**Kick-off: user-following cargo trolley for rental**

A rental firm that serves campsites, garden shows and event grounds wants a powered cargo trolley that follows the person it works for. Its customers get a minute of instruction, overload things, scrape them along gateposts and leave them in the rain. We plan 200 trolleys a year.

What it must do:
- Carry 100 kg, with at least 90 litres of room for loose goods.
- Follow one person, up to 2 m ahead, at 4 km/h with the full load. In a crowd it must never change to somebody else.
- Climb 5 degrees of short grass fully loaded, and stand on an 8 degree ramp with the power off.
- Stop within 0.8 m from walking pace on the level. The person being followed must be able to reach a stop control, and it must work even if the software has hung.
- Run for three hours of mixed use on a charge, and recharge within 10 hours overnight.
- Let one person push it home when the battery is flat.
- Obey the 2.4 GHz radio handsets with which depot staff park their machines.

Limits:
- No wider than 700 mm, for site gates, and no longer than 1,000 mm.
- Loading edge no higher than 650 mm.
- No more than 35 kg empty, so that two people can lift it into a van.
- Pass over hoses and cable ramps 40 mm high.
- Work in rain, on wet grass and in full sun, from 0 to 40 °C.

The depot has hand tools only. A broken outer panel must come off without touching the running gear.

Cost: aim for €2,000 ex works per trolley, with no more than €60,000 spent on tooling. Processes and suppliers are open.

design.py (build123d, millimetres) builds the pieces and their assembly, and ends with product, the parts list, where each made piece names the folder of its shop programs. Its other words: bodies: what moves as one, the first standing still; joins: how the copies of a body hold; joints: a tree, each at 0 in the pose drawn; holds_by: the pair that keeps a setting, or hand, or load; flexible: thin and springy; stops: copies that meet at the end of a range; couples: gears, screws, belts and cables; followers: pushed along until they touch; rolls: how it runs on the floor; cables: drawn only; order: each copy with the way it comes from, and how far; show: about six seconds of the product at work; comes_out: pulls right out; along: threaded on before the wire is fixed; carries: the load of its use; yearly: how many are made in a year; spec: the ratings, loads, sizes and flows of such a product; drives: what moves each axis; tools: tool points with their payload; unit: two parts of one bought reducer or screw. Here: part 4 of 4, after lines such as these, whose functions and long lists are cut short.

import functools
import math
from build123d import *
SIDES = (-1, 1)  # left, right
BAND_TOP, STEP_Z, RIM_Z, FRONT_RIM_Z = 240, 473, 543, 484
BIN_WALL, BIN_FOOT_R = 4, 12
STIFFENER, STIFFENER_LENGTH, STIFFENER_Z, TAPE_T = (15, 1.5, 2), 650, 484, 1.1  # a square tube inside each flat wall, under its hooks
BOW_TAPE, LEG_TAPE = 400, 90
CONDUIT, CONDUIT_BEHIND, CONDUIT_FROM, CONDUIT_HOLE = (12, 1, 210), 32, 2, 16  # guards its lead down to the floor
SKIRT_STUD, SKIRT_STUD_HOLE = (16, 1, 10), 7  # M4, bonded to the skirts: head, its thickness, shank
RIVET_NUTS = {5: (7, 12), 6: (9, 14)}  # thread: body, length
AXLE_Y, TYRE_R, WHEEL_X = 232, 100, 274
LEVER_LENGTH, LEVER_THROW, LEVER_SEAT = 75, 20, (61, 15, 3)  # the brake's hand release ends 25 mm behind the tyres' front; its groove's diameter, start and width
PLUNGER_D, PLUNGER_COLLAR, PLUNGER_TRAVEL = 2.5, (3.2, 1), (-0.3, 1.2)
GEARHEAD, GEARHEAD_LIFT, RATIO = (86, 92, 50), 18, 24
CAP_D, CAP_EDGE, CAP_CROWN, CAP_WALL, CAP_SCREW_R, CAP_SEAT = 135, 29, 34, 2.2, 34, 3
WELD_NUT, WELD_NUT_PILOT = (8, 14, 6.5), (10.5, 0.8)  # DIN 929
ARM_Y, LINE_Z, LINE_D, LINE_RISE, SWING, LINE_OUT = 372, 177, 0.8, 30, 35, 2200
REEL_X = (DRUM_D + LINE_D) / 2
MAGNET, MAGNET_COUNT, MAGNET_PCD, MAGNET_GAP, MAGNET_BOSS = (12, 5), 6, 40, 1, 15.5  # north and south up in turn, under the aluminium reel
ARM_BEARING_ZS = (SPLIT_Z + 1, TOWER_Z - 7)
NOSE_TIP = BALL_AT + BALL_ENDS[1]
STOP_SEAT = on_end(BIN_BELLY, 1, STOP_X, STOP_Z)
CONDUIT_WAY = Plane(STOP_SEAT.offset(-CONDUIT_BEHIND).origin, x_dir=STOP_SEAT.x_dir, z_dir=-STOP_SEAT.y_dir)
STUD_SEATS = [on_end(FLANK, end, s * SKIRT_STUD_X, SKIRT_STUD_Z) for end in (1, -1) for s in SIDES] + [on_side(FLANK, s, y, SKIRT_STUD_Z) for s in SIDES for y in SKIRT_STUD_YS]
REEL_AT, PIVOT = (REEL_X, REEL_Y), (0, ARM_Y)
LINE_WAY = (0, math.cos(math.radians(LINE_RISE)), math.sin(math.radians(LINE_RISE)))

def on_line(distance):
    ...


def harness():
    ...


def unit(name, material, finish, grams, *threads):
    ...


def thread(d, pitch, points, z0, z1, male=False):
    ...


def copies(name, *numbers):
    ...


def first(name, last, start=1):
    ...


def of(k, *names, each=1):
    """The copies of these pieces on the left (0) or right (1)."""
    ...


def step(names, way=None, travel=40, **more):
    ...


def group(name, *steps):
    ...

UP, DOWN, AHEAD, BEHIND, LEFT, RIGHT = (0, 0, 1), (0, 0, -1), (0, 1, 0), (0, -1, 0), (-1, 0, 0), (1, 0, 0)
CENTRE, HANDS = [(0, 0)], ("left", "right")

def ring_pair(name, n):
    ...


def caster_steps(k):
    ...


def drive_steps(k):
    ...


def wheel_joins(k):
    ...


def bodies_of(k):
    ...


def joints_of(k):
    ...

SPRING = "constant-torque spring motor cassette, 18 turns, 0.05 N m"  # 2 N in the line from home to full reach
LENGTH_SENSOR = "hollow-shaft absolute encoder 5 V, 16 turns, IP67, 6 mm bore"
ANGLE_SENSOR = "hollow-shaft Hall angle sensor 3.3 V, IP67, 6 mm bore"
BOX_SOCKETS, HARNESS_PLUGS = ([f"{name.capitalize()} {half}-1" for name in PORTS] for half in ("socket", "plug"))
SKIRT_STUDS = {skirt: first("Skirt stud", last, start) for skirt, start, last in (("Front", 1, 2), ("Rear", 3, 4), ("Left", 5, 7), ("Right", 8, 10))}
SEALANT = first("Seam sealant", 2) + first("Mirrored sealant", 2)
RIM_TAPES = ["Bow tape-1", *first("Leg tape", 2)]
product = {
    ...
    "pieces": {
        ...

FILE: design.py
        **{name: unit(f"acrylic foam tape 11 x 1.1 x {length}", "foam", "black foam", grams) for name, length, grams in (("Stiffener tape", STIFFENER_LENGTH, 6), ("Bow tape", BOW_TAPE, 4), ("Leg tape", LEG_TAPE, 1))},
        "Stiffener plug": unit("ribbed plug for 15 mm square tube", "LDPE", "black plastic", 1.5),
        "Skirt pad": unit("acrylic foam tape 20 x 12 x 1.2", "foam", "black foam", 0.2),
        "Load label": unit("self-adhesive polycarbonate label 90 x 32 x 0.3, printed: Max. 100 kg. Heavy goods low and spread out", "PC", "white plastic", 1),
        "Skirt stud": unit("bonding stud M4 x 10, head 16 mm", "stainless steel", "stainless steel", 2.5, thread(4, 0.7, CENTRE, 0, -SKIRT_STUD[2], male=True)),
        "Skirt nut": unit("lock nut M4 with captive 12 mm washer", "steel", "zinc steel", 1.5, thread(4, 0.7, CENTRE, 0, 4.5)),
        "Cable clip": unit("P-clip 14 mm", "PA6", "black plastic", 1),
        "Tube plug": unit("ribbed plug for 25 mm square tube", "LDPE", "black plastic", 4),

        "Spring cassette": unit(SPRING, "acetal", "grey plastic", 55),
        "Spring arbor": unit(SPRING, "acetal", "white plastic", 1),
        "Reel encoder": unit(LENGTH_SENSOR, "PBT", "black plastic", 12),
        "Reel encoder rotor": unit(LENGTH_SENSOR, "PBT", "grey plastic", 2),
        "Angle sensor": unit(ANGLE_SENSOR, "PBT", "blue plastic", 6),
        "Angle sensor rotor": unit(ANGLE_SENSOR, "PBT", "white plastic", 1),
        "Arm nose": unit("close-wound tension spring 10 x 1.8 x 42, plain ends", "stainless spring steel 301", "stainless steel", 12),
        "Line eye": unit("ceramic eyelet 2 x 6 x 4", "ceramic", "white plastic", 0.4),
        "Wound line": unit("braided line 0.8 mm, 2.5 m", "polyester cord", "black plastic", 1.5),
        "Grip buffer": unit("rubber buffer washer 4 x 11 x 3", "rubber EPDM", "black rubber", 0.3),
        "Bin rivet nut": unit("rivet nut M6, small countersunk head", "steel", "zinc steel", 4, thread(6, 1, CENTRE, 0, -RIVET_NUTS[6][1])),
        "Deck rivet nut": unit("rivet nut M5, small countersunk head", "steel", "zinc steel", 2, thread(5, 0.8, CENTRE, 0, -RIVET_NUTS[5][1])),
        "Weld nut": unit("hexagon weld nut DIN 929 M8", "steel", "black paint", 6, thread(WELD_NUT[0], 1.25, CENTRE, WELD_NUT[2], -WELD_NUT_PILOT[1])),
        "Bin washer": unit("large washer ISO 7094 M6", "stainless steel", "stainless steel", 5.5),
        **{name: {"bought": standard} for name, standard in {
            "Axle bearing outer": "BEARING 6203", "Axle bearing inner": "BEARING 6203",
            "Sensor bearing outer": "BEARING 686", "Sensor bearing inner": "BEARING 686",
            "Bin screw": "ISO7380 M6x25", "Deck screw": "ISO7380 M5x12", "Clip screw": "ISO7380 M4x8", "Lid screw": "ISO7380 M4x8", "Board screw": "ISO7380 M3x6", "Encoder screw": "ISO7380 M3x6",
            "Caster screw": "ISO4762 M8x16", "Housing screw": "ISO4762 M6x25", "Wheel screw": "ISO4762 M6x12", "Motor screw": "ISO4762 M5x16",
            "Module screw": "ISO4762 M4x20", "Hub cover screw": "ISO4762 M4x12", "Brake screw": "ISO4762 M3x25", "Switch screw": "ISO4762 M2x10", "Set screw": "ISO4026 M3x6", "Tapping screw": "TAPPING 2.9x9.5",
            "Cassette screw": "TAPPING 2.9x19", "Dowel": "ISO2338 3x10", "Axle nut": "ISO7040 M12", "Stud nut": "ISO7040 M5",
            "Axle washer": "ISO7089 M12", "E-clip": "DIN6799 5", "Arm insert": "INSERT M3x4", "Reel magnet": "MAGNET 12x5", "Resistor stud": "STUD M3x10", "Resistor nut": "ISO10511 M3",
            "Stud": "STUD M5x12", "Deck standoff": "STANDOFF M4x25", "Board standoff": "STANDOFF M3x10", "Driver standoff": "STANDOFF M3x5", "Lid standoff": "STANDOFF M4x5"}.items()},
    },
    "bodies": {
        "chassis": ["Rail-1"], **bodies_of(0), **bodies_of(1),
        "reel": ["Reel-1", "Reel shaft-1", "Set screw-1", "Wound line-1", "Spring arbor-1", "Reel encoder rotor-1", *copies("Sensor bearing inner", 1, 2)],
        "arm": ["Direction arm-1", "Arm nose-1", "Nose ball-1", "Arm insert-1", "Set screw-2", "Arm shaft-1", "E-clip-1", "Angle sensor rotor-1", "Line eye-2", *copies("Sensor bearing inner", 3, 4)],
        "grip": ["Grip-1", "Grip buffer-1"],
    },
    "joins": [
        *[[f"Rail-{k}", other, "weld"] for k in (1, 2) for other in (*first("Cross member", 3), f"Motor bracket-{k}", f"Caster plate-{k}")],  # MIG fillets
        *[["Cross member-3", plate, "weld"] for plate in first("Caster plate", 2)],
        *[[nut, f"Caster plate-{k + 1}", "weld"] for k in (0, 1) for nut in of(k, "Weld nut", each=4)],  # projection welds
        # rivet nuts hold by a bulge, tube plugs by ribs, studs and standoffs by a clinch; all are drawn at their holes' size
        *[[nut, f"Rail-{k + 1}", "crimp"] for k in (0, 1) for nut in of(k, "Bin rivet nut", each=3) + of(k, "Deck rivet nut", each=2)],
        *[[f"Tube plug-{n + 1}", f"Rail-{n % 2 + 1}", "press"] for n in range(4)],
        *[[part, "Deck-1", "press"] for part in first("Stud", 14) + first("Deck standoff", 8)],
        *[[part, "Electronics box-1", "press"] for part in ["Stud-15", *first("Resistor stud", 2), *first("Board standoff", 4), *first("Driver standoff", 12), *first("Lid standoff", 10)]],
        *[[stud, f"{skirt} skirt-1", "glue"] for skirt, studs in SKIRT_STUDS.items() for stud in studs],  # acrylic adhesive, in a jig on the show face
        *[[f"Skirt pad-{n}", other, "glue"] for n, skirt in enumerate(("Front", "Front", "Rear", "Rear"), 1) for other in ("Chassis cover-1", f"{skirt} skirt-1")],
        *[[f"Stiffener tape-{n}", other, "glue"] for n in (1, 2) for other in ("Bin-1", f"Bin stiffener-{n}")],  # elastic, since the wall grows more than the tube
        *[[f"Stiffener plug-{n + 1}", f"Bin stiffener-{n % 2 + 1}", "press"] for n in range(4)],
        *[[tape, other, "glue"] for tape in RIM_TAPES for other in ("Bin-1", "Rim bar-1")], *[[end, "Rim bar-1", "press"] for end in copies("Stiffener plug", 5, 6)],
        *[[label, "Bin-1", "glue"] for label in first("Load label", 2)],
        *[[part, "Electronics box-1", "glue"] for part in first("Heat pad", 2) + SEALANT], ["Panel lamp-1", "Left skirt-1", "glue"],
        ["Stop conduit-1", "Stop button-1", "glue"],  # silicone, which twists free when the button is changed
        *[[magnet, "Sensor base-1", "glue"] for magnet in first("Reel magnet", MAGNET_COUNT)],  # epoxy
        *[[dowel, "Sensor base-1", "press"] for dowel in first("Dowel", 2)],
        *wheel_joins(0), *wheel_joins(1),
        ["Battery pad-1", "Deck-1", "glue"], ["Main switch-1", "Left skirt-1", "snap"],
        ["Sensor bearing outer-1", "Sensor base-1", "press"], *[[ring, "Sensor lid-1", "press"] for ring in first("Sensor bearing outer", 4, 2)],
        *[[ring, "Arm shaft-1", "glue"] for ring in copies("Sensor bearing inner", 3, 4)],  # retaining compound
        ["Line eye-1", "Sensor base-1", "glue"], ["Arm nose-1", "Direction arm-1", "glue"], ["Nose ball-1", "Arm nose-1", "glue"], ["Line eye-2", "Nose ball-1", "glue"],  # epoxy
        ["Arm insert-1", "Direction arm-1", "press"],  # knurled and melted in
        ["Grip buffer-1", "Grip-1", "glue"], ["Wound line-1", "Reel-1", "linked"],
    ],
    "joints": [
        *joints_of(0), *joints_of(1),
        {"name": "direction", "type": "hinge", "on": "chassis", "moves": "arm", "at": [*PIVOT, ARM_BEARING_ZS[0]], "axis": UP, "range": [-SWING, SWING], "holds_by": "hand"},
        # the grip comes off the nose but stays tied to its line, whose length ends the range and whose spring draws it home
        {"name": "tether", "type": "slide", "on": "arm", "moves": "grip", "at": list(on_line(NOSE_TIP).position), "axis": LINE_WAY, "range": [0, LINE_OUT], "comes_out": True, "holds_by": "hand"},
        {"name": "reel", "type": "hinge", "on": "chassis", "moves": "reel", "at": [*REEL_AT, LINE_Z], "axis": DOWN},
    ],
    "stops": [
        *[{"joint": "direction", "at": s * SWING, "between": ["Direction arm-1", "Sensor base-1"]} for s in SIDES], {"joint": "tether", "at": 0, "between": ["Grip buffer-1", "Nose ball-1"]},
        *[{"joint": f"{hand} release", "at": at, "between": of(k, "Brake lever", "Brake coil")} for k, hand in enumerate(HANDS) for at in (0, LEVER_THROW)],
        *[{"joint": f"{hand} plunger", "at": at, "between": of(k, "Release plunger", "Release switch")} for k, hand in enumerate(HANDS) for at in PLUNGER_TRAVEL],
    ],
    "followers": [{"joint": f"{hand} plunger", "between": of(k, "Release plunger", "Brake lever"), "toward": 1} for k, hand in enumerate(HANDS)],
    "couples": [
        *[{"follows": f"{hand} rotor", "drive": f"{hand} wheel", "ratio": RATIO, "between": of(k, "Gearhead input", "Gearhead output"), "unit": True} for k, hand in enumerate(HANDS)],
        {"follows": "reel", "drive": "tether", "ratio": math.degrees(1 / REEL_X), "cable": True},
    ],
    # 0.64 N m x 24 x 0.8 rated, against 11 N m on 5 degrees of grass; the peak is at the driver's 20 A; 750 degrees a second is 1.3 m/s at full load
    "drives": [{"joint": f"{hand} wheel", "by": of(k, "Motor stator", "Motor rotor"), "rated": 12, "peak": 24, "speed": 750, "brake": True} for k, hand in enumerate(HANDS)],
    "rolls": {"along": AHEAD, "wheels": [[f"{hand} {joint}", f"{tyre} tyre-{k + 1}"] for joint, tyre in (("wheel", "Drive"), ("caster", "Caster")) for k, hand in enumerate(HANDS)]},
    "tools": [{"on": "Bin-1", "at": [0, 0, BAND_TOP + BIN_WALL], "payload_kg": 100}],
    "carries": [{"on": ["Bin-1"], "newtons": 1000}],
    "cables": harness(),
    "order": [
        step("Rail-1"), step(first("Cross member", 3), RIGHT), step("Rail-2", RIGHT), step(first("Motor bracket", 2) + first("Caster plate", 2), DOWN), step(first("Weld nut", 8), UP),
        step(first("Bin rivet nut", 6) + first("Deck rivet nut", 4), UP), step(first("Tube plug", 2), BEHIND), step(first("Tube plug", 4, 3), AHEAD),
        *caster_steps(0), *caster_steps(1), *drive_steps(0), *drive_steps(1),
        group("electronics", step("Electronics box-1"), step(["Stud-15", *first("Resistor stud", 2), *first("Board standoff", 4), *first("Driver standoff", 12)], UP), step(first("Lid standoff", 10), UP, 10),
              step(SEALANT, in_place="poured"), step(first("Socket seal", 6), AHEAD), step(BOX_SOCKETS, AHEAD), step(first("Socket nut", 6), BEHIND, 20),
              step(["Power relay-1", "Braking resistor-1", *first("Heat pad", 2)], DOWN, 60), step(["Stud nut-15", *first("Resistor nut", 2)], DOWN, 60),
              step(["Controller board-1", "Chopper board-1", *first("Driver board", 2)], DOWN, 60), step(first("Board screw", 16), DOWN, 60)),
        group("reel", step("Reel-1"), step("Reel shaft-1", UP, 70), step("Set screw-1", RIGHT), step("Wound line-1", in_place="wound")),
        group("arm", step("Direction arm-1"), step("Arm insert-1", RIGHT), step("Arm nose-1", LINE_WAY), step("Nose ball-1", LINE_WAY), step("Line eye-2", LINE_WAY)),
        group("sensor head", step("Sensor lid-1"), step(ring_pair("Sensor bearing", 2), DOWN), step(ring_pair("Sensor bearing", 3), DOWN), step(ring_pair("Sensor bearing", 4), UP),
              step("Arm shaft-1", UP), step("@arm", DOWN), step("E-clip-1", LEFT, 15), step("Set screw-2", RIGHT),
              step(["Angle sensor-1", "Angle sensor rotor-1"], UP), step(copies("Tapping screw", 5, 6), UP)),
        group("tether module", step("Sensor base-1"), step("Line eye-1", AHEAD, 6), step(first("Dowel", 2), UP), step(ring_pair("Sensor bearing", 1), UP), step(first("Reel magnet", MAGNET_COUNT), UP),
              step("@reel", UP), step("@sensor head", UP), step(first("Tapping screw", 4), UP),
              step(["Spring cassette-1", "Spring arbor-1"], UP), step(["Reel encoder-1", "Reel encoder rotor-1"], UP), step(first("Cassette screw", 2), UP)),
        group("deck", step("Deck-1"), step(first("Stud", 14) + first("Deck standoff", 8), UP), step(["Battery pad-1", "Fuse block-1", *first("Mudguard", 2)], DOWN), step(copies("Stud nut", 5, 6, 7, 8, 13, 14), DOWN, 60),
              step("@tether module", DOWN), step(first("Module screw", 3), DOWN, 60), step(["Stop socket-1", *first("Cable clip", 4)], DOWN), step(first("Clip screw", 5), DOWN)),
        step("@deck", UP, 100), step(first("Deck screw", 4), UP),
        # the box is wired on the bench; the finished harness is plugged in from outside
        step("@electronics", DOWN, 100), step(first("Stud nut", 4), DOWN, 60), step("Box gasket-1", DOWN), step("Box lid-1", DOWN), step(first("Lid screw", 10), DOWN),
        step(HARNESS_PLUGS, AHEAD, 13),
        group("battery", step("Battery tray-1"), step("Battery pack-1", UP, 80)), step("@battery", DOWN, 100), step(first("Stud nut", 12, 9), DOWN, 100),
        step("Chassis cover-1", UP, 100), step(copies("Skirt pad", 1, 3), LEFT), step(copies("Skirt pad", 2, 4), RIGHT),
        group("front panel", step("Front skirt-1"), step(SKIRT_STUDS["Front"], BEHIND)), step("@front panel", path=[[0, 12, 0], [200 * v for v in LINE_WAY]]),
        group("rear panel", step("Rear skirt-1"), step(SKIRT_STUDS["Rear"], AHEAD)), step("@rear panel", BEHIND, 200),
        group("left panel", step("Left skirt-1"), step(["Main switch-1", "Panel lamp-1", "Charging socket-1"], LEFT), step(["Panel nut-1", *SKIRT_STUDS["Left"]], RIGHT)), step("@left panel", LEFT),
        group("right panel", step("Right skirt-1"), step("Mode button-1", RIGHT), step(["Panel nut-2", *SKIRT_STUDS["Right"]], LEFT)), step("@right panel", RIGHT),
        *[step(f"Skirt nut-{n}", -seat.z_dir, 12) for n, seat in enumerate(STUD_SEATS, 1)],
        group("grip", step("Grip-1"), step("Grip buffer-1", [-v for v in LINE_WAY])), step("@grip", LINE_WAY),
        *[group(f"stiffener {n}", step(f"Bin stiffener-{n}"), step(f"Stiffener plug-{n}", BEHIND), step(f"Stiffener plug-{n + 2}", AHEAD), step(f"Stiffener tape-{n}", out)) for n, out in ((1, LEFT), (2, RIGHT))],
        group("rim bar", step("Rim bar-1"), step(copies("Stiffener plug", 5, 6), AHEAD), step("Bow tape-1", BEHIND), step("Leg tape-1", LEFT), step("Leg tape-2", RIGHT)),
        # the rim bar is set in with the tapes' liners on, which are then drawn out; the stop button's plug is dropped through nut and conduit
        group("bin", step("Bin-1"), step("@stiffener 1", RIGHT), step("@stiffener 2", LEFT), step("@rim bar", UP), step("Load label-1", RIGHT), step("Load label-2", LEFT), step("Stop button-1", STOP_SEAT.z_dir, 50), step("Stop nut-1", -STOP_SEAT.z_dir, 50),
              step("Stop conduit-1", CONDUIT_WAY.z_dir, CONDUIT[2])),
        # the plug hangs through the holes of cover and deck, and is coupled from under the front skirt
        step("@bin", UP), step(first("Bin washer", 6), UP), step(first("Bin screw", 6), UP), step("Stop plug-1", RIGHT, 10),
    ],
    "show": [
        {"move": {"tether": 730}, "seconds": 1.2},
        {"move": {"roll": 500}, "seconds": 1.2},
        {"move": {"roll": 900, "direction": 30, "left swivel": -25, "right swivel": -25}, "seconds": 1.1},
        {"move": {"roll": 1300, "direction": -30, "left swivel": 25, "right swivel": 25}, "seconds": 1.3},
        {"move": {"roll": 1600, "direction": 0, "left swivel": 0, "right swivel": 0, "tether": 0}, "seconds": 1.4},
    ],
    "spec": {"grams": 27000, "size": [None, 2 * (WHEEL_X + CAP_CROWN), RIM_Z], "volts": 25.2, "watts": 400, "run_hours": 3},
}
